**Kick-off: palletizing robot arm with vacuum gripper**

Food and drinks packers still stack cartons by hand at the end of their lines, and can't staff the night shift. We will build them a palletizing robot arm with a vacuum gripper, 300 a year.

**Work**
- Reach: 3.2 m from the upright axis to the wrist centre. Rated load: 130 kg at the tool face, gripper included.
- It lifts rows of cartons up to 1.2 m long, 300 mm high and 70 kg, and can release part of a row.
- Pallets stand on the floor, up to 2.5 m from the axis, and are stacked to 2.0 m.
- Some chutes slope by up to 20° in either direction.
- The same tool fetches empty 800 × 1200 mm pallets of 25 kg.
- It swings through at least 300°, at 90°/s or more, and places cartons within 2 mm.

**Site**
- Dry hall, 5 to 40 °C, with carton dust.
- Fixed to the floor within 1.3 m square. Complete installation at most 2.4 t.
- Our existing control cabinet supplies 400 V drives and 24 V. The site has air at 6 bar.
- Tool face to ISO 9409-1, 160 mm circle, so that customers' other tools fit.
- In a power cut the arm must hold its load. After 12 months unpowered it must still know its position.

**Money and means**
- Works cost: 55,000 euros. Tooling for the whole product: 150,000 euros.
- We are machine builders with a machining and sheet-metal shop. Two fitters with one hoist assemble each robot.

# The design

**What the stack asks of the arm**

I start at the top of the stack. To pass over a finished layer at 2.0 m with a 300 mm carton, the cups must be 2.3 m up. My gripper puts their lips 578 mm below the wrist centre, so the wrist is at 2.88 m, 2.5 m out.

A four-axis linkage arm keeps its tool level with little control effort, but the chutes slope in two directions, so it can't follow them. I take six axes in series. Axis 2 stands 320 mm ahead of axis 1 and 780 mm above the robot's foot. The lower arm is 1,280 mm long, and from elbow to wrist it is √(1592.5² + 200²) = 1,605 mm.

Bolted straight to the floor, this arm would have to span √(2180² + 2098²) = 3,026 mm from axis 2, and it has 2,885. On a 1,050 mm pedestal the span falls to 2,419 mm. At the other extreme, with the cups on an empty pallet on the floor, it still reaches 2.6 m.

The pedestal is a hollow octagon of 12 mm plate, in two folded halves welded between a floor plate and a top plate. I size it for 45 kN m, above the 35 kN m that axis 1's bearings are rated for. The column's section modulus is about 7.2 million mm³, so it sees some 6 MPa. Its hollow also has a use: the cables and the air hose that pass through axis 1 hang inside it.

**Lifting without a bigger motor**

With the arm stretched out, I estimate 11,900 N m about axis 2. A motor of 28.6 N m through 265:1 at 85 % gives 6,440 N m. I could buy a larger motor, drive and reducer, but the cost target speaks against a special size for one axis. A spring balancer lets axes 1, 2 and 3 share one type of motor.

Three nested coil springs pull on a 190 mm crank. At the forward end they give 37 kN on a lever of 187 mm, or 6.9 kN m. The worst place is about half way, where the springs are weaker: the drive is left with up to 6,000 N m there. A gas cylinder would be more compact, but someone must watch its pressure.

Axes 3 to 5:

| Axis | Needed, N m | Rated, N m | What sets the rating |
|---|---|---|---|
| 3 | 4,500 | 4,900 | reducer |
| 4 | 800 | 990 | 13 N m × 80 × 0.95 |
| 5 | 800 | 1,000 | reducer |

The 800 is with the tool's axis held level: 130 kg × 9.81 × about 0.61 m is 780 N m, plus the wrist's own parts. Axis 1 turns at 100°/s with its motor at 100/6 × 185 = 3,080 rpm, inside the motor's 4,000. Axis 6 gives 4.5 × 145 × 0.85 = 550 N m; on a 20° chute, 70 kg held 0.5 m off its axis asks 70 × 9.81 × 0.5 × sin 20° = 117 N m.

Axes 1, 2, 3, 5 and 6 get bought cycloidal reducers, which bring their own main bearings. Axis 4 must be hollow for the harness. There I use two stages of ground spur gears, which we can make, instead of another hollow reducer. Their backlash comes to 3.4 minutes of arc. At the end of the gripper, 0.88 m from the forearm's line, that is 0.9 mm, so the gears need ground flanks and close centres.

Every motor has a spring-applied brake to hold the arm when power fails. Axis 2's must bear 6,000 / 265 = 23 N m; the brakes' torques aren't specified yet.

**Iron near the foot, aluminium near the load**

Base, frame, lower arm and arm housing are sand-cast ductile iron. The same lower arm in aluminium would bend about 2.4 times as much, which I can't spare with 2 mm to hold. Its walls are 12 mm, thicker at the front of the foot, where the load passes into the hub.

Beyond the elbow, mass costs torque on axes 2 and 3, so the forearm tube and wrist fork are cast in A356; the compact tilt housing stays in iron. The tube is 152 mm across with an 11 mm wall. Even axis 3's full peak of 12 kN m puts 12,000,000 / 160,000 = 75 MPa in its plain wall; its flanges and fatigue are still to be worked out.

For 300 a year I take patterns and cores; permanent moulds for pieces this large would cost far more. Casting asks for 1.5° of draft and machining stock on the faces that matter. Brackets, lids and most plates are laser cut, and bent where needed, with no tooling. The ABS wrist guard is the one piece that gets an injection mould: it is a deep shell that keeps the hose off the wrist's edges.

**Getting lines past six joints**

Axis 1 turns 170° each way. If its harness were clamped close above and below the joint, it would twist too sharply. I hang it in a loop 900 mm deep inside the pedestal, so that 1.2 m lies along the axis: 170 / 1.2 = 142° a metre. The 12 mm air hose bears 150.

Inside the forearm the harness twists in a plastic liner. From the frame up, tool air and signals run outside in conduits, where they can be changed quickly. Axis 4 winds the upper conduit round the forearm, so a sprung slider on the arm housing pays out 250 mm and takes it back.

A measurement board counts the motors' turns on a battery when the cabinet is off. 22 Ah at 1 mA lasts 22,000 hours, about 30 months.

**A tool for rows and for pallets**

Two hollow aluminium bars, 1,320 mm long, carry 20 cups each and serve as their own vacuum manifolds. Partitions make ten zones, each with its ejector, so part of a row can be released. At 0.6 bar a 53 mm cup pulls about 130 N, and forty pull 5.3 kN against 0.7 kN of cartons. That leaves room for acceleration and uncovered cups, whose flow valves shut; the vacuum on leaky cardboard must be measured.

For empty pallets, suction on rough, gappy boards is a poor bet. Two pneumatic swing drives turn four hooks under the edge boards instead, and fold them up while cartons are handled.

In a power cut, check valves alone would lose the cartons, since cardboard leaks, and valves with a return spring could swing the hooks out from under a pallet. So I take ejectors that suck without current, and bistable valves that leave the hooks where they are.

**Putting it together**

The fitters build the foot upside down: reducer 1 into the frame, then the base onto the reducer. It is turned over and bolted to the pedestal. Reducer 2, the lower arm and the balancer follow. The upper arm is built on the bench and joins through reducer 3, then come tube, wrist, covers, gripper and hoses. How two fitters turn the foot over with one hoist has yet to be planned.

The balancer is closed in a press. For service, with the arm upright, a jack screw in its end plate takes the springs' load off the eye pin. Each axis has a pair of reamed seats that a gauge enters at zero.

**Check against the brief**

- Reach 3.2 m: met, 3,200 mm with the lower arm at its 85° limit. There is nothing in hand.
- Load 130 kg: not shown. By estimate axis 2 has only 7 % in hand and axis 3 9 %; both need a sum with final masses and acceleration. The gripper weighs about 53 kg, which leaves 77 kg for cartons against 70.
- Row of 1.2 m: met, the cups span 1.3 m. Part release: met, ten zones.
- Pallets at 2.5 m, stacked to 2.0 m: met, 2.6 m at the floor and 3.0 m at the top.
- Chutes at 20°: met by axes 4 to 6 while the forearm rises by up to 10°: axis 5 then turns 90 + 10 + 20 = 120°, its limit. The buyer must say where the chutes stand.
- Empty pallets: met on size, with 815 mm between the hooks for 800, and on torque, 25 × 9.81 / 2 × 0.058 = 7 N m of each drive's 20; pick-up to be tested.
- Swing: met, 340° at 100°/s against 300° at 90°/s.
- Placing within 2 mm: to be tested. Axis 4's play alone can take 0.9 mm; the reducers' play and the arm's bending must be added to it first.
- Floor space: met, 1.15 m square of 1.3. Mass: not shown. The robot has about 2,150 kg by estimate; air tank and fence must fit in the other 250.
- Tool face: met, M12 threads on a 160 mm circle. Supplies: built for 400 V, 24 V and 6 bar; the cabinet's currents and the ejectors' air use must be checked.
- Holding in a power cut: missed. Every axis has a brake, its torque still to be specified, and the gripper's valves hold without current, but the ejectors suck only as long as they get air, and cardboard leaks. Under a pallet, only air pressure keeps the hooks in place. The site's air can fail with its power, so the robot can't be released until its air supply has a tank, sized by tests on real cartons. It also needs a fence that stays locked while cartons or a pallet hang; its course round pallets and chutes and its locks have yet to be worked out. Position after 12 months: met, 30 by calculation.
- Dust and temperature: gaskets and seals are in place; to be tested.
- Works cost and tooling: not costed; quotes must show whether they stay within 55,000 and 150,000 euros. The shared motor type, the balancer, the spur gears on axis 4, sand castings and untooled sheet serve them.

Some weak spots stay open. The balancer springs work at up to about 780 MPa and depend on good peening and presetting, so their fatigue life must be worked out, then tested. The air hose in axis 1 is close to its twist limit: its maker must confirm 150° a metre for constant twisting, or the loop must be longer. The joint ranges are those of the bare arm, and the controller must keep the long gripper off the forearm and lower arm. The stop pin of axis 1 bends in a crash and is then replaced. The large sheet brackets high on the arm, which are the hose rail, its hoop and the box carrier, don't fit our tumbler. Square cut edges under their powder coat could cut a fitter or whoever changes a hose, so our sheet-metal shop rounds their outer edges to 1 mm with a hand grinder before coating, which adds some labour to each robot. The model doesn't yet have the air tank or the locking fence.

design.py (build123d, millimetres) builds the pieces and their assembly, and ends with product, the parts list, where each made piece names the folder of its shop programs. Its other words: bodies: what moves as one, the first standing still; joins: how the copies of a body hold; joints: a tree, each at 0 in the pose drawn; loops: pins that close a linkage; couples: gears, screws, belts and cables; springs: their two ends; order: each copy with the way it comes from, and how far; show: about six seconds of the product at work; stands: false if it is held, hung or bolted down; mounted: what a wall, door or bench holds; yearly: how many are made in a year; spec: the ratings, loads, sizes and flows of such a product; drives: what moves each axis; tools: tool points with their payload; harnesses: wires and cables with their ends, holds and runs, cut to length. Part 1 of 6:

FILE: design.py
"""Six-axis palletizing robot, 3.2 m reach and 130 kg, on a pedestal, with a hose package and a ten-zone vacuum gripper."""

import math
from collections import Counter, namedtuple
from functools import cache

from build123d import *


# A set of like holes. kind: drill, tap, ream, spot (flat counterbore), seat (bore with a lead-in) or slot (from one spot to the other);
# side: where the tool comes from; at: the face's coordinate; spots: (y, z), (x, z) or (x, y).
Holes = namedtuple("Holes", "kind side at spots d depth")
Gear = namedtuple("Gear", "module teeth shift start end backlash")
Motor = namedtuple("Motor", "square length pilot shaft reach pitch screw flange sockets key stack gap")
Diamond = namedtuple("Diamond", "head shank land")
Reducer = namedtuple("Reducer", "carrier spigot shaft case bearings o_ring")
PITCH = {3: 0.5, 4: 0.7, 5: 0.8, 6: 1, 8: 1.25, 9.73: 0.907, 10: 1.5, 12: 1.75, 13.16: 1.337, 16: 2, 20: 2.5, 24: 3, 25: 1.5, 36: 3}
G18, G14 = 9.73, 13.16  # G1/8 and G1/4 pipe threads, ISO 228


def polar(r, angle, centre=(0, 0)):
    return (centre[0] + r * math.cos(math.radians(angle)), centre[1] + r * math.sin(math.radians(angle)))


def ring(r, count, start=0, centre=(0, 0)):
    return [polar(r, start + 360 * k / count, centre) for k in range(count)]


def grid(us, vs):
    return [(u, v) for u in us for v in vs]


def corners(u0, u1, v0, v1, r=0):
    return [(u0, v0, r), (u1, v0, r), (u1, v1, r), (u0, v1, r)]


def octagon(half, cut, r=0):
    k = half - cut
    return [(u, v, r) for u, v in ((half, -k), (half, k), (k, half), (-k, half), (-half, k), (-half, -k), (-k, -half), (k, -half))]


# ---------------------------------------------------------------- axes
PEDESTAL_HEIGHT = 1050
AXIS2 = (320, 780)
LOWER_ARM, ELBOW_OFFSET, FOREARM, WRIST_TO_FLANGE = 1280, 200, 1592.5, 200
POSE = (-4, 16, -32, 0, 104, -3)
RANGES = ((-170, 170), (-65, 85), (-180, 70), (-300, 300), (-120, 120), (-360, 360))
AXIS3, AXIS4, CENTRE = (0, LOWER_ARM), (0, ELBOW_OFFSET), (0, 0)
EVERYWHERE = corners(-1500, 1500, -1500, 1500)
DRAFT, STOCK, LEAD_IN = 1.5, 4, 0.8
# On the radius: running fit, press fit, ground press fit, fit of a large hub or a plastic bush, seat of a small bearing, spigot in a milled seat
FIT, PRESS, SNUG, SHRINK, RACE, SLIP = 0.02, 0.02, 0.015, 0.04, 0.007, 0.1
GASKET, SEATED, FOAM, FOAM_SEATED = 1, 0.8, 2.2, 1.6  # flat seals, free and squeezed
DOWEL, DOWEL_IN, SLOT_PLAY = (8, 20), 10, 1  # diameter and length, how far it is pressed in, and how far it may lie off along a slot
# A spigot centres each link on its reducer, and the tool on its flange; one diamond pin DIN 6321 C, relieved towards the spigot, clocks it
LARGE_PIN, TOOL_PIN, SMALL_PIN = Diamond(head=(16, 13), shank=(8, 12), land=3.5), Diamond(head=(12, 10), shank=(6, 9), land=3), Diamond(head=(8, 10), shank=(6, 9), land=2.2)
# Every axis has a reamed seat in each of its two links. The mastering gauge enters both only at the axis's zero, where the turn count is set.
GAUGE = 8


def dowelled(side, at, spots, depth=DOWEL_IN):
    return Holes("ream", side, at, spots, DOWEL[0], depth)


def hole_and_slot(side, at, spots, depth, d=DOWEL[0]):
    """What goes over two dowels: a reamed hole for the first, and for the second a slot that points at the first."""
    first, second = map(Vector, spots)
    ends = [tuple(second + (second - first).normalized() * s * SLOT_PLAY)[:2] for s in (-1, 1)]
    return [Holes("ream", side, at, spots[:1], d, depth), Holes("slot", side, at, ends, d, depth)]


# ---------------------------------------------------------------- motors and reducers, catalogue sizes
# sockets: how far behind the flange they stand on the side; 0 puts them on the end. stack: where the laminations begin and end; gap: the radius of their bore
LARGE_MOTOR = Motor(square=160, length=250, pilot=55, shaft=16, reach=50, pitch=65, screw=12, flange=20, sockets=222, key=(10, 8, 32), stack=(-38, -166), gap=52)
MEDIUM_MOTOR = Motor(square=130, length=180, pilot=45, shaft=15, reach=34, pitch=52, screw=8, flange=12, sockets=0, key=None, stack=(-40, -104), gap=36)
SMALL_MOTOR = Motor(square=96, length=165, pilot=35, shaft=9.5, reach=25, pitch=37, screw=6, flange=7, sockets=85, key=(6, 6, 14), stack=(-27, -70), gap=27)
# case: outside as (radius, distance from the output face)
REDUCER2 = Reducer(140, 50, 26, [(165, 10, 2), (165, 53), (200, 53, 1), (200, 88), (165 - FIT, 88), (165 - FIT, 108, 1), (148, 108), (148, 150, 2), (112, 150), (112, 158)], (22, 72), (165, 98))
REDUCER3 = Reducer(118, 50, 26, [(138, 8, 2), (138, 40), (165, 40, 1), (165, 70), (135 - FIT, 70), (135 - FIT, 88, 1), (128, 88), (128, 116, 2), (96, 116), (108, 145)], (16, 52), (135, 79))
REDUCER5 = Reducer(64, 26, 15, [(80 - RACE, 6, 1), (80 - RACE, 44), (95, 44), (95, 62, 1)], (12, 42), (80, 35))
REDUCER6 = Reducer(60, 20, 15, [(76, 7, 1), (76, 30), (94, 30, 1), (94, 50), (76 - FIT, 50), (76 - FIT, 62, 1), (68, 62), (68, 70)], (11, 33), (76, 56))
OIL_WAY6 = [(68, 38), (82, 38), (82, 42), (72, 42), (72, 52), (60, 52), (60, 48), (68, 48)]  # from a plug, round the main bearing into the gear room
HOLLOW_RADIUS, HOLLOW_BEARINGS, HOLLOW_BEARING, MAIN_BEARING, O_GROOVE, PINION_SHANK = 250, (95, 131), 30, 14, 2.4, 7
MOTOR_PARTS = ("shield", "stator", "housing", "front bearing", "rear bearing", "brake", "resolver", "rotor")
TRUNNION_INNER, TRUNNION_OUTER = 35, 28  # widths of the two rings of a GE50, ISO 12240-1
BEARINGS = {  # name, bore x outside x width, grams
    "Front bearing": ("taper roller bearing 32026", (130, 200, 45), 4950), "Rear bearing": ("taper roller bearing 32022", (110, 170, 38), 3050),
    "Gear bearing": ("cylindrical roller bearing NJ 305", (25, 62, 17), 240), "Idler bearing": ("double-row angular contact ball bearing 3205 C3", (25, 52, 20.6), 180),
    "Pinion bearing": ("cylindrical roller bearing NJ 2304", (20, 52, 21, 31.3), 210),  # the last size clears its inner ring, which passes the main gear's teeth
    "Pivot bearing": ("sealed ball bearing 61916-2RS C3", (80, 110, 16), 400),
    "Eye bearing": ("spherical roller bearing 22210 W33", (50, 90, 23), 630),
    "Trunnion bearing": ("maintenance-free spherical plain bearing GE50 UK", (50, 75, TRUNNION_INNER, 61, TRUNNION_OUTER), 560)}
SEALS = {"Centre seal": (150, 180, 15), "Front seal": (210, 240, 15), "Tail seal": (75, 100, 10), "Eye seal": (60, 90, 8), "Rod wiper": (55, 65, 7)}
SET_LENGTH, POST_STUD = 16, [(0, -12), (4, -12, 0.6), (4, 0), (0, 0)]
CABLE_CLAMPS = {"Tall": (95, 18), "Low": (38, 18), "Hose": (38, 22), "Neck": (60, 11), "Cheek": (20, 7)}  # height and bore
SIDE_CLAMPS = {"Shoulder": (100, 17.5, 21, 135), "Arm": (95, 17, 21, 90), "Elbow": (20, 17, 24, 90), "Tail": (105, 11, 18, 90)}  # the same, offset from the stem, and slope

# ---------------------------------------------------------------- pedestal
FLOOR_HALF, FLOOR_THICK, TOP_THICK, MANHOLE = 575, 25, 29, 180
FLOOR_PLAN = corners(-FLOOR_HALF, FLOOR_HALF, -FLOOR_HALF, FLOOR_HALF, 6)
FLOOR_TOOLING = Holes("drill", "+Z", FLOOR_THICK, ring(340, 4, 45), 8, FLOOR_THICK + 1)
ANCHOR_ROW = (-540, -180, 180, 540)
ANCHORS = [spot for spot in grid(ANCHOR_ROW, ANCHOR_ROW) if ANCHOR_ROW[-1] in map(abs, spot)]
COLUMN_HALF, COLUMN_CUT, COLUMN_WALL, COLUMN_BEND = 384, 156, 12, 20
COLUMN_LINE = [(COLUMN_HALF, 0), *(c[:2] for c in octagon(COLUMN_HALF, COLUMN_CUT)[1:5]), (-COLUMN_HALF, 0)]
TOP_PLAN = [(-415, -400, 10), (230, -400, 20), (400, -230, 20), (400, 230, 20), (230, 400, 20), (-415, 400, 10)]
FOOT_CIRCLE = 370
FOOT_BOLTS = ring(FOOT_CIRCLE, 4, 37) + ring(FOOT_CIRCLE, 4, 53)
GUIDES = ring(FOOT_CIRCLE, 2, 45)
TOP_HOLES = [Holes("tap", "+Z", 0, FOOT_BOLTS, 24, TOP_THICK + 7), Holes("ream", "+Z", 0, GUIDES, 25, 14)]
TOP_ISLAND, TOP_TOOLING = 280, Holes("drill", "+Z", 1, ring(240, 4, 45), 8, TOP_THICK + 2)
# The lines through axis 1 hang in a loop inside the column
LOOP_WIDE, LOOP_DEEP, TOP_WINDOW = 230, 900, [(0, 0, 110), (-210, 0, 100)]
GUIDE_SLEEVE = [(6, -14), (12.5 + PRESS, -14, 1), (12.5 + PRESS, -1), (12.5 - FIT, 0), (12.5 - FIT, 16, 2), (6, 16)]

# ---------------------------------------------------------------- base
BASE_PARTING, BASE_DECK, BASE_TOP, BOX_TOP, BASE_REAR, BASE_CEILING = 18, 94, 145, 204, -674, 110
BASE_PLAN = [(-680, -360, 20), (220, -360, 50), (360, -220, 50), (360, 220, 50), (220, 360, 50), (-680, 360, 20)]
BOX_PLAN = corners(-680, -330, -360, 360, 20)
BOX_WALL, BOX_FLOOR, BOX_MOUTH = 12, 30, corners(-630, -380, -200, 200, 30)
BASE_HOLLOW = [(-329, -344, 20), (213, -344, 34), (344, -213, 34), (344, 213, 34), (213, 344, 34), (-329, 344, 20)]
BASE_GATE = 364
BOLT_SEAT = Holes("spot", "+Z", BASE_DECK, FOOT_BOLTS, 48, 3)
CARRIER1_HOLES = Holes("drill", "-Z", BASE_CEILING, ring(205, 12), 17.5, 36)
LID_THREADS = Holes("tap", "+Z", BOX_TOP, grid((-645, -365), (-215, 0, 215)) + grid([-505], (-215, 215)), 6, 18)
PANEL_THREADS = Holes("tap", "-X", BASE_REAR, grid((-170, 170), (55, 160)), 6, 19)
BASE_POSTS = Holes("tap", "+Z", BOX_FLOOR, grid([-440], (24, -24)), 8, 16)
BOX_FRONT, BOX_WAY = BOX_PLAN[1][0], 57
BOX_WINDOW, PANEL_MOUTH = [(y, BOX_WAY, 22) for y in (-45, 45)], corners(-150, 150, 55, 160, 15)
EARTH_THREAD, EARTH_GRIP = Holes("tap", "+Z", BOX_FLOOR, [(-560, 140)], 6, 16), 2.3
EARTH_BAR, EARTH_PITCH, EARTH_WAYS, EARTH_HIGH = (-600, 30), 9, 10, 12
EARTH_ROW = [EARTH_PITCH * (k - (EARTH_WAYS - 1) / 2) for k in range(EARTH_WAYS)]
EARTH_BAR_THREADS = Holes("tap", "+Z", BOX_FLOOR, ring(EARTH_ROW[-1] + 12, 2, 90, EARTH_BAR), 6, 16)
BASE_TOOLING = Holes("drill", "+Z", BASE_DECK, grid([-130], (-325, 325)) + grid([325], (-130, 130)), 8, 15)
STOP_BOSS, STOP_SET = corners(262, 359, -60, 60, 45), Holes("tap", "+Y", 59, [(316, 113)], 8, 33)
SIDE_THREADS = Holes("tap", "-Y", BASE_PLAN[0][1], grid([-50], (45, 75)), 8, 21)  # for a cable bracket
BASE_GAUGE = Holes("ream", "+Z", BOX_TOP, [(-343, 0)], GAUGE, 9)
GUIDE_HOLE, GUIDE_SLOT = hole_and_slot("-Z", 0, GUIDES, 18, 25)
BASE_HOLES = [
    BOLT_SEAT, Holes("drill", "+Z", BASE_DECK - 3, FOOT_BOLTS, 25, BASE_DECK), GUIDE_HOLE, CARRIER1_HOLES,
    Holes("seat", "+Z", BASE_TOP, [CENTRE], 200 + 2 * SLIP, 9), Holes("seat", "+Z", BASE_TOP - 9, [CENTRE], 170, 7), LID_THREADS, PANEL_THREADS, EARTH_THREAD, EARTH_BAR_THREADS, STOP_SET, BASE_POSTS, BASE_TOOLING, BASE_GAUGE, SIDE_THREADS, GUIDE_SLOT]
COVER_SHEET, PANEL_SHEET = 3, 4
LID_PLAN, PANEL_PLAN = corners(-660, -350, -230, 230, 12), corners(-185, 185, 40, 175, 8)
POWER_INLET, SIGNAL_INLET, TOOL_INLET, AIR_INLET = (75, 95), (-20, 95), (-70, 95), (-120, 95)
PANEL_FACE, INLET_CUT = BASE_REAR - FOAM_SEATED - PANEL_SHEET, corners(-56, 56, -17.5, 17.5, 2)  # size 24B
INLET_THREADS = Holes("tap", "-X", PANEL_FACE, grid((POWER_INLET[0] - 65, POWER_INLET[0] + 65), (POWER_INLET[1] - 16, POWER_INLET[1] + 16)), 4, 6)
PANEL_EARTH, EARTH_CONTACT = Holes("tap", "+X", PANEL_FACE + PANEL_SHEET, [(30, 140)], 6, PANEL_SHEET + 2), (48, 0, -28)
CABLE_SLEEVE = [(64, 0, 2), (84.8, 0, 1), (84.8, 8), (69.8, 8), (69.8, 262, 1), (64, 262, 3)]
# The stop pin is the buffer of axis 1: it bends at 70 kN, with 170 MPa in its socket, and is then replaced.
STOP_SEAT, STOP_LEAN, STOP_SHANK, STOP_DEPTH = (320, 0, 128), 14, 30, 90
STOP_PLACE = Pos(STOP_SEAT) * Rot(0, STOP_LEAN, 0)
STOP_PIN = [(0, -STOP_DEPTH), (STOP_SHANK - 2 * FIT, -STOP_DEPTH, 2), (STOP_SHANK - 2 * FIT, 140), (38, 175), (38, 190, 3), (0, 190)]
SYNC_ANGLE, SYNC_LINE = -135, [(HOLLOW_RADIUS + COVER_SHEET / 2, 6), (HOLLOW_RADIUS + COVER_SHEET / 2, 70), (300, 70)]
SYNC_THREADS = Holes("tap", "+X", HOLLOW_RADIUS, grid([0], (18, 46)), 6, 12)
# Reducer 1 drains from under its lower main bearing, through the foot of its carrier
DRAIN_THREAD, DRAIN_TURN, OIL_WAY = Holes("tap", "+X", HOLLOW_RADIUS, [(0, 20)], G18, 12), Rot(0, 0, 135), 8

# ---------------------------------------------------------------- frame
SKIRT_RADIUS, SKIRT_BOTTOM, FRAME_SEAT, FRAME_FLOOR = 292, 285, 330, 380
CHEEK_FACE, CHEEK_BACK, CHEEK_RADIUS, FRAME_RIGHT, FRAME_REAR = 30, 80, 212, -335, -330
# y, x of the front's foot, x of the front's lip, x of the shoulder
TUB_ROWS = [(0, 385, 470, 300), (-130, 360, 450, 280), (-260, 270, 370, 262), (FRAME_RIGHT, 110, 165, 150)]
TUB_REAR = [(60, 772), (FRAME_REAR - 14, 746), (FRAME_REAR - 14, 470), (-295, 405), (-130, 362)]
TUB_LIP, TUB_SHOULDER = 500, 722
MOTOR1, MOTOR1_SEAT = (-30, 185), 400
BOARD_BOX, BOARD_FACE, BOARD_WINDOW = corners(80, 330, 372, 590, 25), 300, corners(150, 270, 425, 515, 35)
TRUNNION, BALANCER_Y, BLOCK_WIDTH, BLOCK_OFFSET, BLOCK_PITCH = (-380, 650), -130, 45, 160, 66
CRANK, CRANK_GAUGE, CRANK_ANGLE = 190, 230, math.degrees(math.atan2(TRUNNION[1] - AXIS2[1], TRUNNION[0] - AXIS2[0]))
CASE1_THREADS = Holes("tap", "-Z", FRAME_SEAT, ring(268, 24, 7.5), 12, 24)
CASE2_THREADS = Holes("tap", "-Y", CHEEK_FACE, ring(183, 32, 0, AXIS2), 12, 29)
MOTOR1_THREADS = Holes("tap", "+Z", MOTOR1_SEAT, ring(LARGE_MOTOR.pitch * math.sqrt(2), 4, 45, MOTOR1), 12, 24)
BLOCK_THREADS = Holes("tap", "-X", FRAME_REAR, grid([BALANCER_Y + s * (BLOCK_OFFSET + BLOCK_WIDTH / 2) for s in (-1, 1)], (TRUNNION[1] - BLOCK_PITCH, TRUNNION[1] + BLOCK_PITCH)), 16, 34)
HATCH_THREADS = Holes("tap", "+Y", BOARD_FACE, grid((102, 308), (394, 568)), 6, 15)
HATCH_PLAN, BOARD_STANDOFF, BOARD_THICK = corners(90, 320, 382, 580, 14), 12, 1.6
HATCH_FACE, HATCH_MOUTH, CABLE_WAY = BOARD_FACE + FOAM_SEATED, corners(102, 308, 394, 568, 32), (205, 50, 470)
MEASURE_BOARD, BRAKE_BOARD = ((205, 452), (160, 90)), ((205, 531), (160, 56))  # middle and size
BUTTONS = grid(range(-50, 51, 20), [12])
FINGER_HOLES = [(BRAKE_BOARD[0][0] + u, BRAKE_BOARD[0][1] + v) for u, v in BUTTONS]
GUARD_PLATE_THREADS = Holes("tap", "+Y", HATCH_FACE + PANEL_SHEET, grid((BRAKE_BOARD[0][0] - 66, BRAKE_BOARD[0][0] + 66), [BRAKE_BOARD[0][1] + 12]), 4, 6)
# The leads of motors 1 and 2 leave the boards' pocket through glands, which seal on milled flats
GLAND_Y, GLAND_FLAT, GLAND_BORE, ROOF_GLAND, FRONT_GLAND = 225, 20, 10.4, (210, 582), (322, 425)
GLAND_THREADS = [Holes("tap", "+Z", ROOF_GLAND[1], [(ROOF_GLAND[0], GLAND_Y)], 25, 15), Holes("tap", "+X", FRONT_GLAND[0], [(GLAND_Y, FRONT_GLAND[1])], 25, 15)]
GLAND_LANES = [ring(GLAND_FLAT, 2, angle + 90, polar(10, angle, spot)) for spot, angle in ((ROOF_GLAND, 90), (FRONT_GLAND, 0))]
POCKET_BACK, BATTERY, BATTERY_SIZE, BATTERY_EAR = 60, (124, 475), (38, 70, 72), 5
BATTERY_THREADS = Holes("tap", "+Y", POCKET_BACK, ring(43, 2, 90, BATTERY), 5, 14)
# A lug of the lower arm meets a damper on a cast abutment, a little past each end of the range; plans read (along the radius, ahead).
DAMPER2_RADIUS, DAMPER2_LUG, OVERRUN = 230, 75, 2
ABUTMENT2 = [(170, 50, 6), (258, 50, 6), (250, 80, 10), (165, 135, 8), (135, 115, 6)]
STOPS2 = [(DAMPER2_LUG - end - s * OVERRUN, -s, AXIS2) for s, end in zip((-1, 1), RANGES[1])]
DAMPER2_THREAD = Holes("tap", "-Y", ABUTMENT2[0][1], [(DAMPER2_RADIUS, 0)], 10, 18)
CLAMP_HALF, CLAMP_PITCH, HOSE_PITCH, HOSE_D = 32, 20, 29, 46
FRAME_CLAMP = (-215, 688)
FRAME_CLAMP_THREADS = Holes("tap", "-Y", FRAME_RIGHT, ring(CLAMP_PITCH, 2, 0, FRAME_CLAMP), 8, 18)
FRAME_POSTS = Holes("tap", "+Z", FRAME_FLOOR, [(115, -25), (245, -205), (-140, -120)], 8, 16)
FRAME_PLUGS = Holes("tap", "+Z", FRAME_FLOOR, [(-170, -40), (60, -170)], G18, 38)  # oil filling, and vent or dipstick
FRAME_TOOLING = Holes("drill", "+Y", CHEEK_BACK, [(352, 520), (370, 548), (395, 545), (412, 570)], 8, 56)
FRAME_DRAINS = Holes("drill", "+Z", FRAME_FLOOR, [(335, -30), (300, -140), (70, -301), (-110, -295)], 8, 22)
SHOE_THREADS = Holes("tap", "-Y", FRAME_RIGHT - 8, [(-265, 440), (-30, 415)], 20, 20)  # for the fork-lift shoes
FRAME_BOSSES, SKIRT_MARK = [((-135, 428), 22), ((-155, 583), 14)], corners(181, 211, 327, 377, 9)
RATING_PAD = [(360, 402, 4), (391, 402, 4), (418, 443, 4), (387, 443, 4)]
FRAME_GAUGES = [Holes("ream", "-Z", SKIRT_BOTTOM, BASE_GAUGE.spots, GAUGE, 66), Holes("ream", "+Y", 52, [polar(CRANK_GAUGE, CRANK_ANGLE, AXIS2)], GAUGE, 27)]
SKIRT_HOLE_ANGLES, SKIRT_THREAD = range(-105, 166, 15), Holes("tap", "+X", SKIRT_RADIUS, [(0, 318)], 12, 19)  # for extra stop blocks
FRAME_HOLES = [
    Holes("seat", "-Z", SKIRT_BOTTOM, [CENTRE], 562, FRAME_SEAT - SKIRT_BOTTOM), Holes("seat", "-Z", FRAME_SEAT, [CENTRE], 430 + 2 * SLIP, 16),
    Holes("seat", "-Z", FRAME_SEAT + 20, [CENTRE], 180, 20), Holes("seat", "+Z", MOTOR1_SEAT, [MOTOR1], 2 * LARGE_MOTOR.pilot, 8),
    Holes("seat", "+Z", MOTOR1_SEAT - 8, [MOTOR1], 50, 47), Holes("spot", "-Y", CHEEK_FACE - STOCK, [AXIS2], 406, STOCK), Holes("seat", "-Y", CHEEK_FACE, [AXIS2], 330 + 2 * SLIP, 51),
    *FRAME_GAUGES, CASE1_THREADS, CASE2_THREADS, MOTOR1_THREADS, BLOCK_THREADS, HATCH_THREADS, FRAME_CLAMP_THREADS, FRAME_POSTS, FRAME_PLUGS, FRAME_TOOLING, FRAME_DRAINS, BATTERY_THREADS, *GLAND_THREADS,
    SHOE_THREADS, Holes("tap", "-Y", FRAME_RIGHT, [(-270, 604), (-40, 616)], 12, 14)]

# ---------------------------------------------------------------- balancer
CRANK_PIN = polar(CRANK, CRANK_ANGLE)
CAN_REAR, CAN_FRONT, CAN_NOSE, CAN_RADIUS, CAN_WALL, SPRING_SEAT = -150, 350, 370, 148, 10, 326
END_THREADS = Holes("tap", "-X", CAN_REAR, ring(155, 8, 22.5), 10, 21)
GUIDE_THREADS = Holes("tap", "+X", CAN_NOSE, ring(52, 4, 45), 8, 16)
CAN_TOOLING = Holes("drill", "+X", CAN_FRONT, ring(100, 4), 6, 22)  # vents and drain
CAN_BORE, CAN_CORE = Holes("seat", "-X", CAN_REAR, [CENTRE], 2 * (CAN_RADIUS - CAN_WALL), 230), 135  # the piston's way, and its radius as cast
CAN_HOLES = [Holes("seat", "+X", CAN_NOSE, [CENTRE], 80, 41), END_THREADS, GUIDE_THREADS, CAN_TOOLING, CAN_BORE]
END_PLATE_THICK, JOURNAL, JOURNAL_START, JOURNAL_END = 12, 25, 160, 198
# With the arm upright, an M16 screw in place of the plug pushes on the rod and takes the springs' load off the eye pin.
JACK_THREAD = Holes("tap", "-X", CAN_REAR - END_PLATE_THICK, [CENTRE], 16, END_PLATE_THICK + 5)
EYE_RADIUS, EYE_WIDTH, EYE_SHANK, ROD_LENGTH, ROD_HEAD = 62, 50, 110, 557, 10
EYE_PLAN = [(-EYE_SHANK - 3, -30, 4), (-20, -40), (-20, 40), (-EYE_SHANK - 3, 30, 4)]
EYE_BEARING, EYE_SHOULDER, EYE_GROOVE = 23, 82, (93.5, 3.15)  # the groove is that of DIN 472
EYE_HOLES = [
    Holes("seat", "+Z", EYE_WIDTH / 2, [CENTRE], 90 - 2 * PRESS, (EYE_WIDTH + EYE_BEARING) / 2), Holes("tap", "-X", -EYE_SHANK, [CENTRE], 36, 51), Holes("tap", "+Y", 33, [(-84, 0)], 8, 18),
    Holes("seat", "-Z", -EYE_WIDTH / 2, [CENTRE], 90 - 2 * PRESS, 9), Holes("spot", "-Z", 9 - EYE_WIDTH / 2, [CENTRE], EYE_SHOULDER, 5), Holes("tap", "-Y", -EYE_RADIUS, [CENTRE], 6, 20)]
ROD = [(0, -ROD_LENGTH), (37, -ROD_LENGTH, 1), (37, ROD_HEAD - ROD_LENGTH, 0.5), (28 + PRESS, ROD_HEAD - ROD_LENGTH), (28 + PRESS, 41 - ROD_LENGTH), (27.5 - 2 * FIT, 44 - ROD_LENGTH), (27.5 - 2 * FIT, 0, 2),
       (15.5, 0), (15.5, 6), (18, 6), (18, 46, 2), (0, 46)]
# Each spring sits one step further forward than the one round it, so piston and housing centre all three.
PISTON_SEAT, SPRING_STEP, PISTON_RADIUS, PISTON_CAST, PISTON_HUB = 16, 5, 137.5, 141, 42
PISTON = [(0, -2), (PISTON_CAST, -2), (PISTON_CAST - 1, PISTON_SEAT), *((r, PISTON_SEAT + k * SPRING_STEP) for r, k in ((109, 0), (108, 1), (84, 1), (83, 2), (63, 2))), (61, PISTON_HUB, 4), (0, PISTON_HUB)]
SPRING_SEATS = [(r, SPRING_SEAT + k * SPRING_STEP) for r, k in ((108, 0), (107, 1), (83, 1), (82, 2), (36, 2))]
# Air passes from one side of the piston to the other through its hub, between the rod's head and the inner spring
AIR_HOLES = Holes("drill", "+Z", PISTON_HUB, ring(48, 4, 45), 12, PISTON_HUB + 1)
PISTON_HOLES = [Holes("spot", "-Z", 0, [CENTRE], 76, ROD_HEAD), Holes("seat", "-Z", ROD_HEAD, [CENTRE], 56, PISTON_HUB - ROD_HEAD), AIR_HOLES]
# The ground rod runs in a PTFE-lined bush and the piston on a PTFE guide band, 280 to 480 apart; a side force of 3 % of the springs loads each with under 0.5 MPa.
ROD_BUSH, BUSH_AT, GUIDE_BAND, BAND_GROOVE = (55, 60, 60), -55, (273, CAN_BORE.d - SLIP, 9.5), (3, 12.7)
ROD_GUIDE = [(28.5, -60, 0.5), (40 - FIT, -60, 3), (40 - FIT, 0), (62, 0), (62, 12, 1), (32.5, 12, 0.5), (32.5, 5), (30 - PRESS, 5, LEAD_IN), (30 - PRESS, BUSH_AT), (28.5, BUSH_AT)]
# Outside, wire, active coils, free length. Together they pull 16.5 kN with the lower arm upright and 37 kN at its forward end.
# There the wire bears 0.5 to 0.53 of its strength, so they are ground, shot-peened and preset. The middle one is wound left-handed.
SPRINGS = {"Outer spring": (270, 25, 6.5, 624), "Middle spring": (212, 21, 8.25, 614), "Inner spring": (162, 17, 10.75, 601)}
PULL = Vector(CRANK_PIN).rotate(Axis.Z, -POSE[1]) + Vector(AXIS2) - Vector(TRUNNION)
SPRING_FITTED = SPRING_SEAT - (PULL.length - EYE_SHANK - ROD_LENGTH + PISTON_SEAT)
OUTER_LUG, INNER_LUG, LUG_BOSS = (-198, -160), (-100, -62), -102
PIN_SHOULDER = BALANCER_Y - EYE_BEARING / 2 - OUTER_LUG[0]
EYE_PIN = [(0, -10), (50, -10, 1), (50, 0), (30 - FIT, 0), (30 - FIT, PIN_SHOULDER, 1), (25 - FIT, PIN_SHOULDER), (25 - FIT, 132, 2), (0, 132)]
SPACER_LENGTH = LUG_BOSS - BALANCER_Y - EYE_BEARING / 2 - 0.1
EYE_SPACER = [(25.1, 0, 1), (30 - FIT, 0, 0.5), (30 - FIT, SPACER_LENGTH, 0.5), (25.1, SPACER_LENGTH, 0.5)]
PIN_SCREW_CIRCLE = 41
GUIDE_HOLES = Holes("drill", "+Z", 12, GUIDE_THREADS.spots, 9, 13)
PIN_HOLES = Holes("drill", "-Z", -10, ring(PIN_SCREW_CIRCLE, 3, 60), 9, 11)
BLOCK_FOOT = FRAME_REAR - TRUNNION[0]
BLOCK_SEAT = (TRUNNION_INNER + TRUNNION_OUTER) / 2  # the outer ring lies on this shoulder when the inner one lies on the journal's
BLOCK_PLAN = [(BLOCK_FOOT + 3, -84, 2), (BLOCK_FOOT + 3, 84, 2), (18, 84, 3), (18, 52, 11), (-52, 52, 51), (-52, -52, 51), (18, -52, 11), (18, -84, 3)]
BLOCK_HOLES = [Holes("seat", "-Z", 0, [CENTRE], 75 - 2 * PRESS, BLOCK_SEAT), Holes("drill", "+X", BLOCK_FOOT, grid((-BLOCK_PITCH, BLOCK_PITCH), [BLOCK_WIDTH / 2]), 17.5, 34),
               Holes("spot", "-X", 9, grid((-BLOCK_PITCH, BLOCK_PITCH), [BLOCK_WIDTH / 2]), 26, 12)]

# ---------------------------------------------------------------- lower arm
ARM_PARTING, HUB_FACE, HUB_THICK, HEAD_OUTSIDE, HEAD_RADIUS, ARM_WALL = -240, -58, 36, -338, 146, 12
# z, rear x, front x, outer y, inner y, width of the front facet
ARM_ROWS = [
    (50, -72, 208, -330, -66, 88), (175, -60, 222, -332, -76, 88), (300, -48, 224, -340, -108, 90), (425, -58, 208, -349, -144, 90),
    (550, -106, 182, -359, -175, 90), (675, -172, 152, -366, -195, 94), (800, -226, 126, -370, -204, 100), (925, -258, 112, -369, -208, 106),
    (1050, -272, 108, -360, -216, 98), (1175, -250, 124, -343, -227, 66), (1285, -162, 143, -326, -230, 40)]
# By z, how much thicker the front wall is towards the foot, where it hands the arm's load to the hub plate
FOOT_SWELL = {ARM_ROWS[0][0]: 14, ARM_ROWS[1][0]: 8}
HUB_PLATE = [(0, 0, 146), (150, 70, 48), (*polar(DAMPER2_RADIUS, DAMPER2_LUG), 44), (-40, 140, 40), (*CRANK_PIN, 55)]
ARM_GATE, HEAD_POCKET = LOWER_ARM + HEAD_RADIUS + 3, [(*AXIS3, 122), (-150, 1150, 58)]
ARM_WINDOW = [(-50, 730, 48), (-72, 860, 48)]
ARM_CLAMP, ARM_CLAMP_ANGLE, ARM_CLAMP_FACE = (-112, 1043), 106, -370
DAMPER3_RADIUS, HUB_CIRCLE, HEAD_CIRCLE = 200, 115, 92
HUB_HOLES = Holes("drill", "+Y", HUB_FACE, ring(HUB_CIRCLE, 12, 15), 17.5, HUB_THICK + 1)
HEAD_HOLES = Holes("drill", "+Y", ARM_PARTING, ring(HEAD_CIRCLE, 12, 15, AXIS3), 17.5, HUB_THICK + 1)
HUB_DOWELS = [Holes("ream", "+Y", at, [polar(r, 0, centre)], *LARGE_PIN.shank) for at, r, centre in ((HUB_FACE, HUB_CIRCLE, CENTRE), (ARM_PARTING, HEAD_CIRCLE, AXIS3))]
TIE_ANGLE, TIE_GAUGE = 222, 200
HEAD_CAP = [(47, -10), (50 + PRESS, -10, 1), (50 + PRESS, 0), (56, 0), (56, 3), (42, 11), (22, 16), (0, 17), (0, 14), (21, 13), (40, 8), (47, 3)]
ARM_GAUGES = [Holes("ream", "+Y", INNER_LUG[1], [polar(CRANK_GAUGE, CRANK_ANGLE)], GAUGE, 12), Holes("ream", "+Y", -224, [polar(TIE_GAUGE, TIE_ANGLE, AXIS3)], GAUGE, 14)]
LIFTING_THREAD = Holes("tap", "-Y", ARM_CLAMP_FACE, [(7, 709)], 12, 20)
PIN_THREADS = Holes("tap", "-Y", OUTER_LUG[0], ring(PIN_SCREW_CIRCLE, 3, 60, CRANK_PIN), 8, 18)
ARM_CLAMP_THREADS = Holes("tap", "-Y", ARM_CLAMP_FACE, ring(CLAMP_PITCH, 2, ARM_CLAMP_ANGLE, ARM_CLAMP), 8, 18)
ARM_POSTS = [Holes("tap", "-Y", -332, [(70, 175)], 8, 16), Holes("tap", "-Y", -371, [(-52, 855)], 8, 16)]
ARM_EARTH = Holes("tap", "-Y", INNER_LUG[0], [(76, 22)], 6, 14)
ARM_TOOLING = [Holes("drill", "+Y", HUB_FACE - 3, ring(72, 8, 180)[:5], 8, 40), Holes("drill", "+Y", ARM_PARTING + 15, [(-125, 1165)], 8, 60)]
ARM_HOLES = [
    Holes("seat", "+Y", HUB_FACE - 3, [CENTRE], 100, 42), Holes("seat", "+Y", ARM_PARTING, [AXIS3], 100, HUB_THICK + 1),
    Holes("spot", "-Y", -332, HUB_HOLES.spots, 26, 332 + HUB_FACE - HUB_THICK), Holes("spot", "-Y", ARM_PARTING - HUB_THICK - STOCK, [AXIS3], 216, STOCK),
    Holes("seat", "-Y", OUTER_LUG[0], [CRANK_PIN], 60, 40), Holes("spot", "-Y", INNER_LUG[0], [CRANK_PIN], 50, 40),
    Holes("spot", "-Y", LUG_BOSS - 2, [CRANK_PIN], 60, 2), HUB_HOLES, HEAD_HOLES, *HUB_DOWELS, PIN_THREADS, ARM_CLAMP_THREADS, *ARM_POSTS, ARM_EARTH, *ARM_TOOLING, *ARM_GAUGES, LIFTING_THREAD]

# ---------------------------------------------------------------- gears of axes 4 and 5
# By this much each tooth is thinned. Reducer 5 divides its gears' play by 31. Each mesh of axis 4 has 0.1, which bears 0.137 of centre error
# against a stack of 0.08, and leaves the axis 3.4 minutes of arc.
BACKLASH, FINE_BACKLASH = 0.12, 0.05
PINION_TEETH, WHEEL_TEETH, INPUT_TEETH = (Gear(1.5, count, 0, 0, wide, BACKLASH) for count, wide in ((19, 24), (124, 20), (100, 18)))
SHAFT_TEETH, MAIN_TEETH = Gear(2.5, 14, 0.3, 0, 48, FINE_BACKLASH), Gear(2.5, 96, -0.3, 0, 40, FINE_BACKLASH)
FINE_TEETH, LAY_TEETH = Gear(1.25, 13, 0.4, 0, 24, FINE_BACKLASH), Gear(1.25, 152, -0.4, 0, 20, FINE_BACKLASH)
FIRST_STAGE, SECOND_STAGE, MOTOR_STAGE, WRIST_STAGE = (
    a.module * (a.teeth + b.teeth) / 2 for a, b in ((FINE_TEETH, LAY_TEETH), (SHAFT_TEETH, MAIN_TEETH), (PINION_TEETH, WHEEL_TEETH), (WHEEL_TEETH, INPUT_TEETH)))
LAY_ANGLE, MOTOR4_ANGLE = -50, -65
LAYSHAFT = polar(SECOND_STAGE, LAY_ANGLE, AXIS4)
MOTOR4 = polar(FIRST_STAGE, MOTOR4_ANGLE, LAYSHAFT)
IDLER, MOTOR5 = (-WRIST_STAGE, 0), (-WRIST_STAGE - MOTOR_STAGE, 0)
MOTOR_PINION, FINE_PINION = ([(0, -28), (PINION_SHANK + SNUG, -28, 1), (PINION_SHANK + SNUG, 0), (tip, 0), (tip, 24, 0.5), (0, 24)] for tip in (15.75, 9.875))
PINION_SHAFT = [(0, -60), (12.5 + RACE, -60, 1), (12.5 + RACE, -42), (14 + PRESS, -42, 0.5), (14 + PRESS, 0), (20.75, 0), (20.75, 48), (14, 48), (14, 50), (10 + RACE, 50), (10 + RACE, 70, 1), (0, 70)]
# Both wheels of axis 4 are shrunk on, and hold 690 and 3200 Nm by friction against peaks of 340 and 2200; their keys only back that up.
LAY_WHEEL = [(14, -3, 1), (17, -3), (17, 0), (95.75, 0), (95.75, 20), (24, 20), (24, 40, 1), (14, 40, 0.5)]
MAIN_GEAR = [(50, 0, 1), (121.75, 0), (121.75, 40), (65, 40), (65, 44), (50, 44, 1)]
# The idler's bearing has a P7 seat, between a shoulder and a circlip; the groove is that of DIN 472.
IDLER_BEARING, IDLER_GROOVE, IDLER_WASHER = (-7, 13.6), (55, 2.15), (10.5, 28, 4)
IDLER_GEAR = [(23, -10, 0.5), (38, -10, 1), (38, 0), (94.5, 0), (94.5, 20), (26 - SNUG, 20, 1), (26 - SNUG, IDLER_BEARING[0]), (23, IDLER_BEARING[0])]
IDLER_PIN = [(5.5, -6), (15 - FIT, -6, 1), (15 - FIT, 0), (24, 0), (24, 14), (16, 21), (16, 28), (12.5 - FIT, 28), (12.5 - FIT, 48, 1), (5.5, 48)]
# The input gear is shrunk on, and holds 310 Nm by friction against a peak of 95; an end washer clamps it to the shaft's shoulder.
INPUT_SEAT, END_WASHER = 12.5, (6.6, 36, 3)
INPUT_GEAR = [(INPUT_SEAT, -10, 0.5), (25, -10, 1), (25, 0), (76.5, 0), (76.5, 18), (INPUT_SEAT, 18, 0.5)]
MAIN_PULLERS, INPUT_PULLERS = Holes("tap", "-Z", 0, ring(85, 4, 45), 12, 24), Holes("tap", "+Z", INPUT_TEETH.end, ring(36, 2, 90), 8, 21)
IDLER_WINDOWS, INPUT_WINDOWS = (Holes("drill", "+Z", gear.end, ring(r, count), 24, gear.end + 1) for gear, r, count in ((WHEEL_TEETH, 65, 10), (INPUT_TEETH, 52, 6)))
MAIN_KEY, LAY_KEY, INPUT_KEY, HOOK_KEY = (20, 12, 40), (8, 7, 32), (8, 7, 22), (6, 6, 22)  # DIN 6885: width, height, length

# ---------------------------------------------------------------- arm housing and forearm
HOUSING_FACE, HOUSING_FRONT, HOUSING_REAR, HOUSING_TOP, HOUSING_LEFT, GEAR_FLOOR, COVER_BACK = -170, 290, -200, 358, 130, -168, -292
HOUSING_TUBE = [(0, -160), (112, -160), (110, 120), (134, 185), (134, HOUSING_FRONT - 8), (126, HOUSING_FRONT + STOCK), (0, HOUSING_FRONT + STOCK)]
HOUSING_SIDE = [(-158, -75, 40), (-80, -160, 90), (90, -160, 90), (180, -95, 20), (284, 70, 20), (284, 215, 10), (-158, 215, 10)]
GUSSET = [(150, -80, 6), (180, -95, 6), (284, 70, 6), (284, 200, 6), (190, 200, 6), (235, 55, 6)]
GEAR_ROOM = [(*AXIS4, 127), (*MOTOR4, 70), (*LAYSHAFT, 100)]
GEAR_FLANGE, GEAR_WALL, COVER_FLANGE = 29, 9, 14
GEAR_COVER_SPOTS = [*(polar(146, a, AXIS4) for a in (40, 85, 130, 175, 220)), *(polar(89, a, MOTOR4) for a in (255, 345)), polar(119, 20, LAYSHAFT), (-28, 27), (45, -41)]
GEAR_COVER_THREADS = Holes("tap", "-X", HOUSING_REAR, GEAR_COVER_SPOTS, 8, 24)
CASE3_THREADS = Holes("tap", "-Y", HOUSING_FACE, ring(151, 24), 12, 24)
STOPS3 = [(270 + end + s * OVERRUN, s, CENTRE) for s, end in zip((-1, 1), RANGES[2])]
ABUTMENT3, ABUTMENT3_ROOT, DAMPER3_Y, LUG_FACE = corners(173, 229, 36, 100, 6), corners(120, 200, 38, 98, 6), -184, HOUSING_FACE + 16
DAMPER3_THREAD = DAMPER2_THREAD._replace(at=42, spots=[(DAMPER3_RADIUS, 0)])
DAMPER3_LANE = [(u, DAMPER3_THREAD.at - 10) for u in (245, 175)]
ELBOW_BOSS, ELBOW_BOSS_FACE = (245, 306), -130
ELBOW_BOSS_THREADS = Holes("tap", "-Y", ELBOW_BOSS_FACE, ring(18, 2, 90, ELBOW_BOSS), 8, 18)
RAIL_Y = -20
RAIL_THREADS = Holes("tap", "+Z", HOUSING_TOP, grid((-90, 140), (RAIL_Y - 18, RAIL_Y + 18)), 8, 16)
CARRIER_THREADS = Holes("tap", "+Y", HOUSING_LEFT, [(172, -72), (196, -34), (220, 4), (244, 42)], 8, 18)
TIE_LUG = polar(232, TIE_ANGLE)
HOUSING_POST = Holes("tap", "+Y", -95, [polar(245, TIE_ANGLE)], 8, 16)
HOUSING_PLUGS = Holes("tap", "+X", GEAR_FLOOR + 14, [(160, 110), (160, -40)], G18, 18)
SEAL_SEAT = Holes("seat", "+X", HOUSING_FRONT, [AXIS4], SEALS["Front seal"][1], 20)
# The taper bearings have a nut of their own, which bears on the rear cone; the main gear has its own shoulder and nut
REAR_CONE, PRELOAD_NUT, GEAR_NUT = -146, (110, 145, 19), (95, 125, 20)
NUT_ROOM = Holes("spot", "-X", GEAR_FLOOR, [AXIS4], 188, REAR_CONE - GEAR_FLOOR)
LUG_GAUGE, NOSE_GAUGE = Holes("ream", "-Y", LUG_FACE, [polar(TIE_GAUGE, TIE_ANGLE)], GAUGE, 60), Holes("ream", "+Y", 134, [(250, 0)], GAUGE, 12)
TUBE_TURN, HOUSING_RIBS = 45, [((140, 92), (270, 200)), ((160, 45), (272, 84))]
NOSE_TURN = Pos(0, *AXIS4) * Rot(TUBE_TURN, 0, 0)
HOUSING_HOLES = [
    Holes("seat", "-Y", HOUSING_FACE, [CENTRE], 270 + 2 * SLIP, 20), Holes("seat", "+X", HOUSING_FRONT - SEAL_SEAT.depth, [AXIS4], 200 - 2 * PRESS, 50), Holes("seat", "-X", REAR_CONE, [AXIS4], 170 - 2 * PRESS, 38),
    Holes("seat", "-X", GEAR_FLOOR, [LAYSHAFT], 52 - 2 * RACE, 23), Holes("spot", "-X", GEAR_FLOOR + 23, [LAYSHAFT], 42, 2), CASE3_THREADS, GEAR_COVER_THREADS, ELBOW_BOSS_THREADS, RAIL_THREADS, CARRIER_THREADS, HOUSING_POST, HOUSING_PLUGS,
    SEAL_SEAT, NUT_ROOM, LUG_GAUGE]
COVER_DOWELS = [polar(146, 107, AXIS4), polar(89, 285, MOTOR4)]
HOUSING_HOLES.append(dowelled("-X", HOUSING_REAR, COVER_DOWELS))
LAY_FLOAT = 0.5  # the layshaft's end play
MOTOR4_THREADS = Holes("tap", "-X", COVER_BACK, ring(MEDIUM_MOTOR.pitch * math.sqrt(2), 4, 45, MOTOR4), 8, 15)
COVER_POST = Holes("tap", "-X", COVER_BACK, [(75, 150)], 8, 15)
GEAR_COVER_HOLES = [
    Holes("drill", "+X", HOUSING_REAR, GEAR_COVER_SPOTS, 9, COVER_FLANGE + 1), *hole_and_slot("+X", HOUSING_REAR, COVER_DOWELS, COVER_FLANGE + 1),
    Holes("seat", "+X", -260, [LAYSHAFT], 62 - 2 * RACE, 16 + LAY_FLOAT), Holes("spot", "+X", -276 - LAY_FLOAT, [LAYSHAFT], 48, 2),
    Holes("seat", "-X", COVER_BACK, [MOTOR4], 2 * MEDIUM_MOTOR.pilot, 17), Holes("seat", "-X", COVER_BACK, [AXIS4], 100, 10), Holes("spot", "-X", COVER_BACK + 10, [AXIS4], 84, 7), MOTOR4_THREADS, COVER_POST]
SHAFT_TAIL, SHAFT_FACE, WRIST_REAR, MAIN_GEAR_AT, TUBE_FLANGE = -305, 330, -450, -212, 22
SEAL_LAND, RING_SEAT, BUSH_SEAT = 272, 17, 20
FOREARM_SHAFT = [
    (31, SHAFT_TAIL, 1), (37.5, SHAFT_TAIL, 2), (37.5, -234), (47.5, -234, 1.5), (47.5, -214), (46, -214), (46, -210), (50 + SHRINK, -210, 1), (50 + SHRINK, GEAR_FLOOR),
    (55, GEAR_FLOOR, 1.2), (55, REAR_CONE - 2), (53.5, REAR_CONE - 2), (53.5, REAR_CONE + 3), (55 + RACE, REAR_CONE + 3), (55 + RACE, REAR_CONE + 43), (58, REAR_CONE + 53),
    (58, 205), (65 + PRESS, 218), (65 + PRESS, 265), (80, 265, 1), (80, SEAL_LAND), (105, SEAL_LAND, 2), (105, SHAFT_FACE, 1), (70, SHAFT_FACE, 1), (70, SHAFT_FACE - RING_SEAT), (42, SHAFT_FACE - RING_SEAT),
    (42, -90), (30, -140), (30, SHAFT_TAIL + BUSH_SEAT), (31, SHAFT_TAIL + BUSH_SEAT)]
TUBE_CIRCLE, TUBE_NECK, WASHER_M12 = 92, 79, (13, 24, 2.5)
FLANGE_SPOTS = ring(TUBE_CIRCLE, 12, 15)
SHAFT_THREADS = Holes("tap", "+Z", SHAFT_FACE, FLANGE_SPOTS, 12, 30)
SHAFT_DOWEL, SHAFT_GAUGE = dowelled("+Z", SHAFT_FACE, [(TUBE_CIRCLE, 0)]), Holes("ream", "+Y", 105, [(0, 315)], GAUGE, 12)
TUBE_END, TUBE_RADIUS, TUBE_WALL = FOREARM + WRIST_REAR, 76, 11
SHROUD_HALF, SHROUD_CUT, SHROUD_SHEET, SHROUD_BEND, SHROUD_SPAN, SHROUD_SCREWS = 119, 70, 1.5, 12, (296, 1186), (615, 1075)
# Each half laps the other at one seam, where screws through both into posts of the tube close the section. Edges and heads lie lower than the corners, on which the conduit bears
SEAM_LAP, SEAM_SCREWS, SEAM_OUTSIDE = 16, (400, 625, 850, 1075), SHROUD_HALF + SHROUD_SHEET
SHROUD_LINE = [(SHROUD_HALF, -SEAM_LAP), *(c[:2] for c in octagon(SHROUD_HALF, SHROUD_CUT)[1:4]), (-SEAM_OUTSIDE, SHROUD_HALF - SHROUD_CUT - SHROUD_SHEET), (-SEAM_OUTSIDE, -SEAM_LAP)]

SHROUD_SEAT = SHROUD_HALF - SHROUD_SHEET / 2
SHROUD_THREADS = [Holes("tap", side, sign * SHROUD_SEAT, grid([0], SHROUD_SCREWS), 8, 18) for side, sign in (("+Y", 1), ("-Y", -1))]
SEAM_THREADS = [Holes("tap", side, sign * SHROUD_SEAT, grid([0], SEAM_SCREWS), 6, 16) for side, sign in (("+X", 1), ("-X", -1))]
TUBE_HOLES = [Holes("drill", "-Z", SHAFT_FACE, FLANGE_SPOTS, 13.5, TUBE_FLANGE + 1), Holes("drill", "+Z", TUBE_END, FLANGE_SPOTS, 13.5, TUBE_FLANGE + 1), *SHROUD_THREADS, *SEAM_THREADS,
              *(dowelled(side, at, SHAFT_DOWEL.spots) for side, at in (("-Z", SHAFT_FACE), ("+Z", TUBE_END)))]
# The harness twists in a plastic liner, from the shaft's tail to the wrist
LINER_RADIUS, LINER_WALL, LINER_SPAN = 25, 2, (SHAFT_TAIL + 5, TUBE_END + RING_SEAT)
TAIL_BUSH = [(LINER_RADIUS - LINER_WALL, -6, 4), (36, -6, 1), (36, 0), (31 + SHRINK, 0), (31 + SHRINK, BUSH_SEAT - 1, 1), (LINER_RADIUS - SHRINK, BUSH_SEAT - 1, 1), (LINER_RADIUS - SHRINK, 5), (LINER_RADIUS - LINER_WALL, 5)]
LINER_RING = [(LINER_RADIUS + SLIP, 0, 1), (70 - SLIP, 0, 1), (70 - SLIP, 10.8, 1), (LINER_RADIUS + SLIP, 10.8, 1)]

# ---------------------------------------------------------------- wrist
FORK_GAP, FORK_CROTCH, FORK_LEFT, FORK_RIGHT, FORK_FLOOR = 98, -196, 145, -120, 118
LEFT_SIDE = [(0, 0, 119), (-345, 60, 56), (-345, -60, 56)]
RIGHT_SIDE = [(0, 0, 135), (-345, 55, 56), (-345, -55, 56)]
FORK_RIM, LEFT_COVER_TOP, RIGHT_COVER_TOP, WRIST_GEARS = 17, 186, -160, 153
LEFT_THREADS = Holes("tap", "+Y", FORK_LEFT, [*(polar(108, a) for a in (-90, -30, 30, 90)), *grid((-115, -230, -340), (-106, 106)), (-390, 0)], 6, 14)
RIGHT_THREADS = Holes("tap", "-Y", FORK_RIGHT, [*(polar(122, a) for a in (-75, 0, 75)), *grid([-150], (-112, 112)), *grid([-345], (-98, 98))], 6, 14)
MOTOR_PLATE, MOTOR_PLATE_THICK = corners(MOTOR5[0] - 78, MOTOR5[0] + 78, -94, 94, 16), 23
PLATE_THREADS = Holes("tap", "+Y", FORK_FLOOR, grid((MOTOR5[0] - 45, MOTOR5[0] + 45), (-82, 82)), 8, 14)
PLATE_DOWELS = dowelled("+Y", FORK_FLOOR, grid([MOTOR5[0]], (-82, 82)))
MOTOR5_THREADS = Holes("tap", "-Y", FORK_FLOOR, ring(MEDIUM_MOTOR.pitch * math.sqrt(2), 4, 45, MOTOR5), 8, 15)
MOTOR_PLATE_HOLES = [Holes("seat", "-Y", FORK_FLOOR, [MOTOR5], 2 * MEDIUM_MOTOR.pilot, MOTOR_PLATE_THICK + 0.5), Holes("drill", "-Y", FORK_FLOOR, PLATE_THREADS.spots, 9, MOTOR_PLATE_THICK + 1), MOTOR5_THREADS,
                     *hole_and_slot("-Y", FORK_FLOOR, PLATE_DOWELS.spots, DOWEL_IN + 0.5)]
CASE5_THREADS = Holes("tap", "+Y", FORK_FLOOR, ring(87.5, 16), 8, 14)
WRIST_THREADS = Holes("tap", "-X", WRIST_REAR, ring(TUBE_CIRCLE, 12, 0), 12, 29)
WRIST_DOWEL, FORK_GAUGE = dowelled("-X", WRIST_REAR, [polar(TUBE_CIRCLE, -TUBE_TURN)]), Holes("ream", "+Z", 135, [(0, -109)], GAUGE, 12)
GUARD_THREADS = Holes("tap", "-Y", RIGHT_COVER_TOP, [(-320, 45), (-320, -45), (-230, 0)], 6, 12)
FORK_POST = Holes("tap", "-Y", FORK_RIGHT + 8, [(-170, 0)], 8, 17)
NECK_BORE, NECK_SEAL, NECK_TURN = 60, (-405, -390), Rot(15, 0, 0)
NECK_POST = Holes("tap", "-Y", -106, [(-418, 0)], 8, 49)
FORK_HOLES = [
    Holes("seat", "+Y", FORK_FLOOR, [CENTRE], 160, 21), Holes("seat", "+Y", FORK_FLOOR, [IDLER], 30, 7), Holes("tap", "+Y", FORK_FLOOR - 7, [IDLER], 10, 18),
    Holes("seat", "-Y", FORK_RIGHT, [CENTRE], 110 - 2 * SNUG, 17), Holes("seat", "-X", WRIST_REAR, [CENTRE], 140, RING_SEAT), LEFT_THREADS, RIGHT_THREADS, PLATE_THREADS, CASE5_THREADS, WRIST_THREADS, FORK_POST,
    PLATE_DOWELS, WRIST_DOWEL, FORK_GAUGE]
LEFT_PLUGS = Holes("tap", "+Y", LEFT_COVER_TOP, [(-330, 50), (-330, -50)], G18, 12)
LEFT_COVER_HOLES = [Holes("drill", "-Y", FORK_LEFT, LEFT_THREADS.spots, 6.6, 15), Holes("spot", "+Y", LEFT_COVER_TOP, LEFT_THREADS.spots, 11, LEFT_COVER_TOP - FORK_LEFT - 14), LEFT_PLUGS]
RIGHT_COVER_HOLES = [Holes("drill", "+Y", FORK_RIGHT, RIGHT_THREADS.spots, 6.6, 15), Holes("spot", "-Y", RIGHT_COVER_TOP, RIGHT_THREADS.spots, 11, FORK_RIGHT - RIGHT_COVER_TOP - 14), GUARD_THREADS]
GUARD_PLAN, GUARD_WALL, GUARD_RIM, GUARD_TOP = corners(-416, -90, -144, 144, 80), 4, -112, RIGHT_COVER_TOP - 16
GUARD_END, SHUT_OFF = -175, 4  # the open end leans by this angle, since the halves of the mould shut on each other there
GUARD_NOTCH, NOTCH_END = octagon(SHROUD_HALF + 4, SHROUD_CUT), -390  # clears the forearm covers
TILT_SIDE, TILT_FRONT, TILT_REAR, TILT_CAP, CARRIER6_FACE, CASE6_CIRCLE, CASE6_FLANGE = 74, 105, -72, -122, 155, 85, 20
CARRIER5_THREADS = Holes("tap", "+Y", TILT_SIDE, ring(42, 12, 15), 10, 14.5)
TILT_DOWELS, TILT_GAUGES = Holes("ream", "+Y", TILT_SIDE, [(52, 0)], *SMALL_PIN.shank), [Holes("ream", "+Z", at, [(x, 0)], GAUGE, 10) for x, at in ((0, 80), (95, 95))]
PIVOT_THREADS = Holes("tap", "-Y", -TILT_SIDE, ring(33.5, 6), 6, 14)
CASE6_THREADS = Holes("tap", "+X", TILT_FRONT, ring(CASE6_CIRCLE, 20, 9), 8, 25)
CAP_THREADS = Holes("tap", "-X", TILT_REAR, grid((-30, 30), (-63, 63)), 6, 14)
TILT_HOLES = [
    Holes("seat", "+X", TILT_FRONT, [CENTRE], 152 + 2 * SLIP, 13), Holes("seat", "+Y", TILT_SIDE, [CENTRE], 52, 6), Holes("seat", "-Y", -TILT_SIDE, [CENTRE], 57, 22),
    CARRIER5_THREADS, PIVOT_THREADS, CASE6_THREADS, CAP_THREADS, TILT_DOWELS, *TILT_GAUGES]
CAP_PLAN = corners(-72, 72, -73, 73, 36)
CAP_HOLES = [Holes("drill", "+X", TILT_REAR, CAP_THREADS.spots, 6.6, 15), Holes("spot", "-X", TILT_CAP, CAP_THREADS.spots, 11, TILT_REAR - TILT_CAP - 14)]
# The fork's two seats are finished in line and hold reducer 5 within 0.012 of the far bearing's axis. That bearing centres the sleeve, which slides
# into it on retaining compound; the sleeve's spigot floats 0.1 in the tilt housing, against 0.06 of error, until its screws are tightened
PIVOT_SLEEVE = [(26, -5, 0.5), (28.5 - SLIP, -5, 0.5), (28.5 - SLIP, 0), (40 - FIT, 0, 1), (40 - FIT, 46), (44, 46), (44, 49, 1), (26, 49, 2)]
PIVOT_HOLES = Holes("drill", "+Z", 49, PIVOT_THREADS.spots, 6.6, 50)
# ISO 9409-1-160-11-M12
TOOL_FLANGE = [(20, -45, 1), (64, -45, 1), (64, -20), (100, -20, 1), (100, 0, 1), (50, 0, 1), (50, -22), (20, -22)]
FLANGE_CIRCLE = ring(80, 12, 90)
FLANGE_HOLES = [Holes("tap", "+Z", 0, FLANGE_CIRCLE[1:], 12, 24), Holes("ream", "+Z", 0, FLANGE_CIRCLE[:1], 12, 12), Holes("drill", "+Z", -22, ring(41, 12), 11, 24), Holes("ream", "+Z", -22, [polar(28, 135)], SMALL_PIN.shank[0], 24)]
FLANGE_GAUGE = Holes("ream", "+X", 100, [(0, -10)], GAUGE, 8)
CARRIER_DOWELS = {n: Holes("ream", "-Z", 0, spots, *pin.head) for n, spots, pin in (
    (2, [(HUB_CIRCLE, 0)], LARGE_PIN), (3, [(HEAD_CIRCLE, 0)], LARGE_PIN), (5, TILT_DOWELS.spots, SMALL_PIN), (6, FLANGE_HOLES[3].spots, SMALL_PIN))}
CARRIER_TAPS = {n: Holes("tap", "-Z", 0, spots, d, depth) for n, spots, d, depth in (
    (1, CARRIER1_HOLES.spots, 16, 30), (2, HUB_HOLES.spots, 16, 28), (3, [(x, z - LOWER_ARM) for x, z in HEAD_HOLES.spots], 16, 28), (6, FLANGE_HOLES[2].spots, 10, 20))}
INPUT_THREAD = Holes("tap", "+Z", WRIST_GEARS + INPUT_TEETH.end - TILT_SIDE - 0.5, [CENTRE], 6, 16)

# ---------------------------------------------------------------- hose package
ELBOW_CLAMP, ELBOW_CLAMP_ANGLE, ELBOW_SHEET = (-200, 282), 22, 8
ELBOW_LINE = [(225, ELBOW_BOSS_FACE - 4), (HOUSING_FRONT - 4, ELBOW_BOSS_FACE - 4), (HOUSING_FRONT - 4, -236)]
ELBOW_CLAMP_THREADS = Holes("tap", "+X", HOUSING_FRONT, ring(CLAMP_PITCH, 2, ELBOW_CLAMP_ANGLE, ELBOW_CLAMP), 8, 11)
RAIL_SHEET, RAIL_SPAN = 6, (-270, 365)
RAIL_LINE = [(-66, 38), (-66, 3), (66, 3), (66, 38)]
HOOP_AT, HOLDER_HALF, HOLDER_PITCH, HOLDER_SUNK, LEAD_D = 285, 45, 43, (46, 28), 46
# A slider grips the upper conduit, and a spring round the conduit, seated on the guide, draws it taut with 60 to 200 N
GUIDE_AT, GUIDE_HALF, GUIDE_BORE, HOLDER_END, SLIDER_AT, SLIDER_END, SLIDER_STROKE = 205, 60, LEAD_D + 8, 22, -225, 30, 250
HOSE_SPRING, HOSE_SPRING_FITTED = (LEAD_D + 22, 4, 18, 500), GUIDE_AT - HOLDER_END - SLIDER_AT - SLIDER_END
TRACK_SECTION = [(-6, 0), (6, 0), (6, 12), (10, 12), (10, 20), (-10, 20), (-10, 12), (-6, 12)]
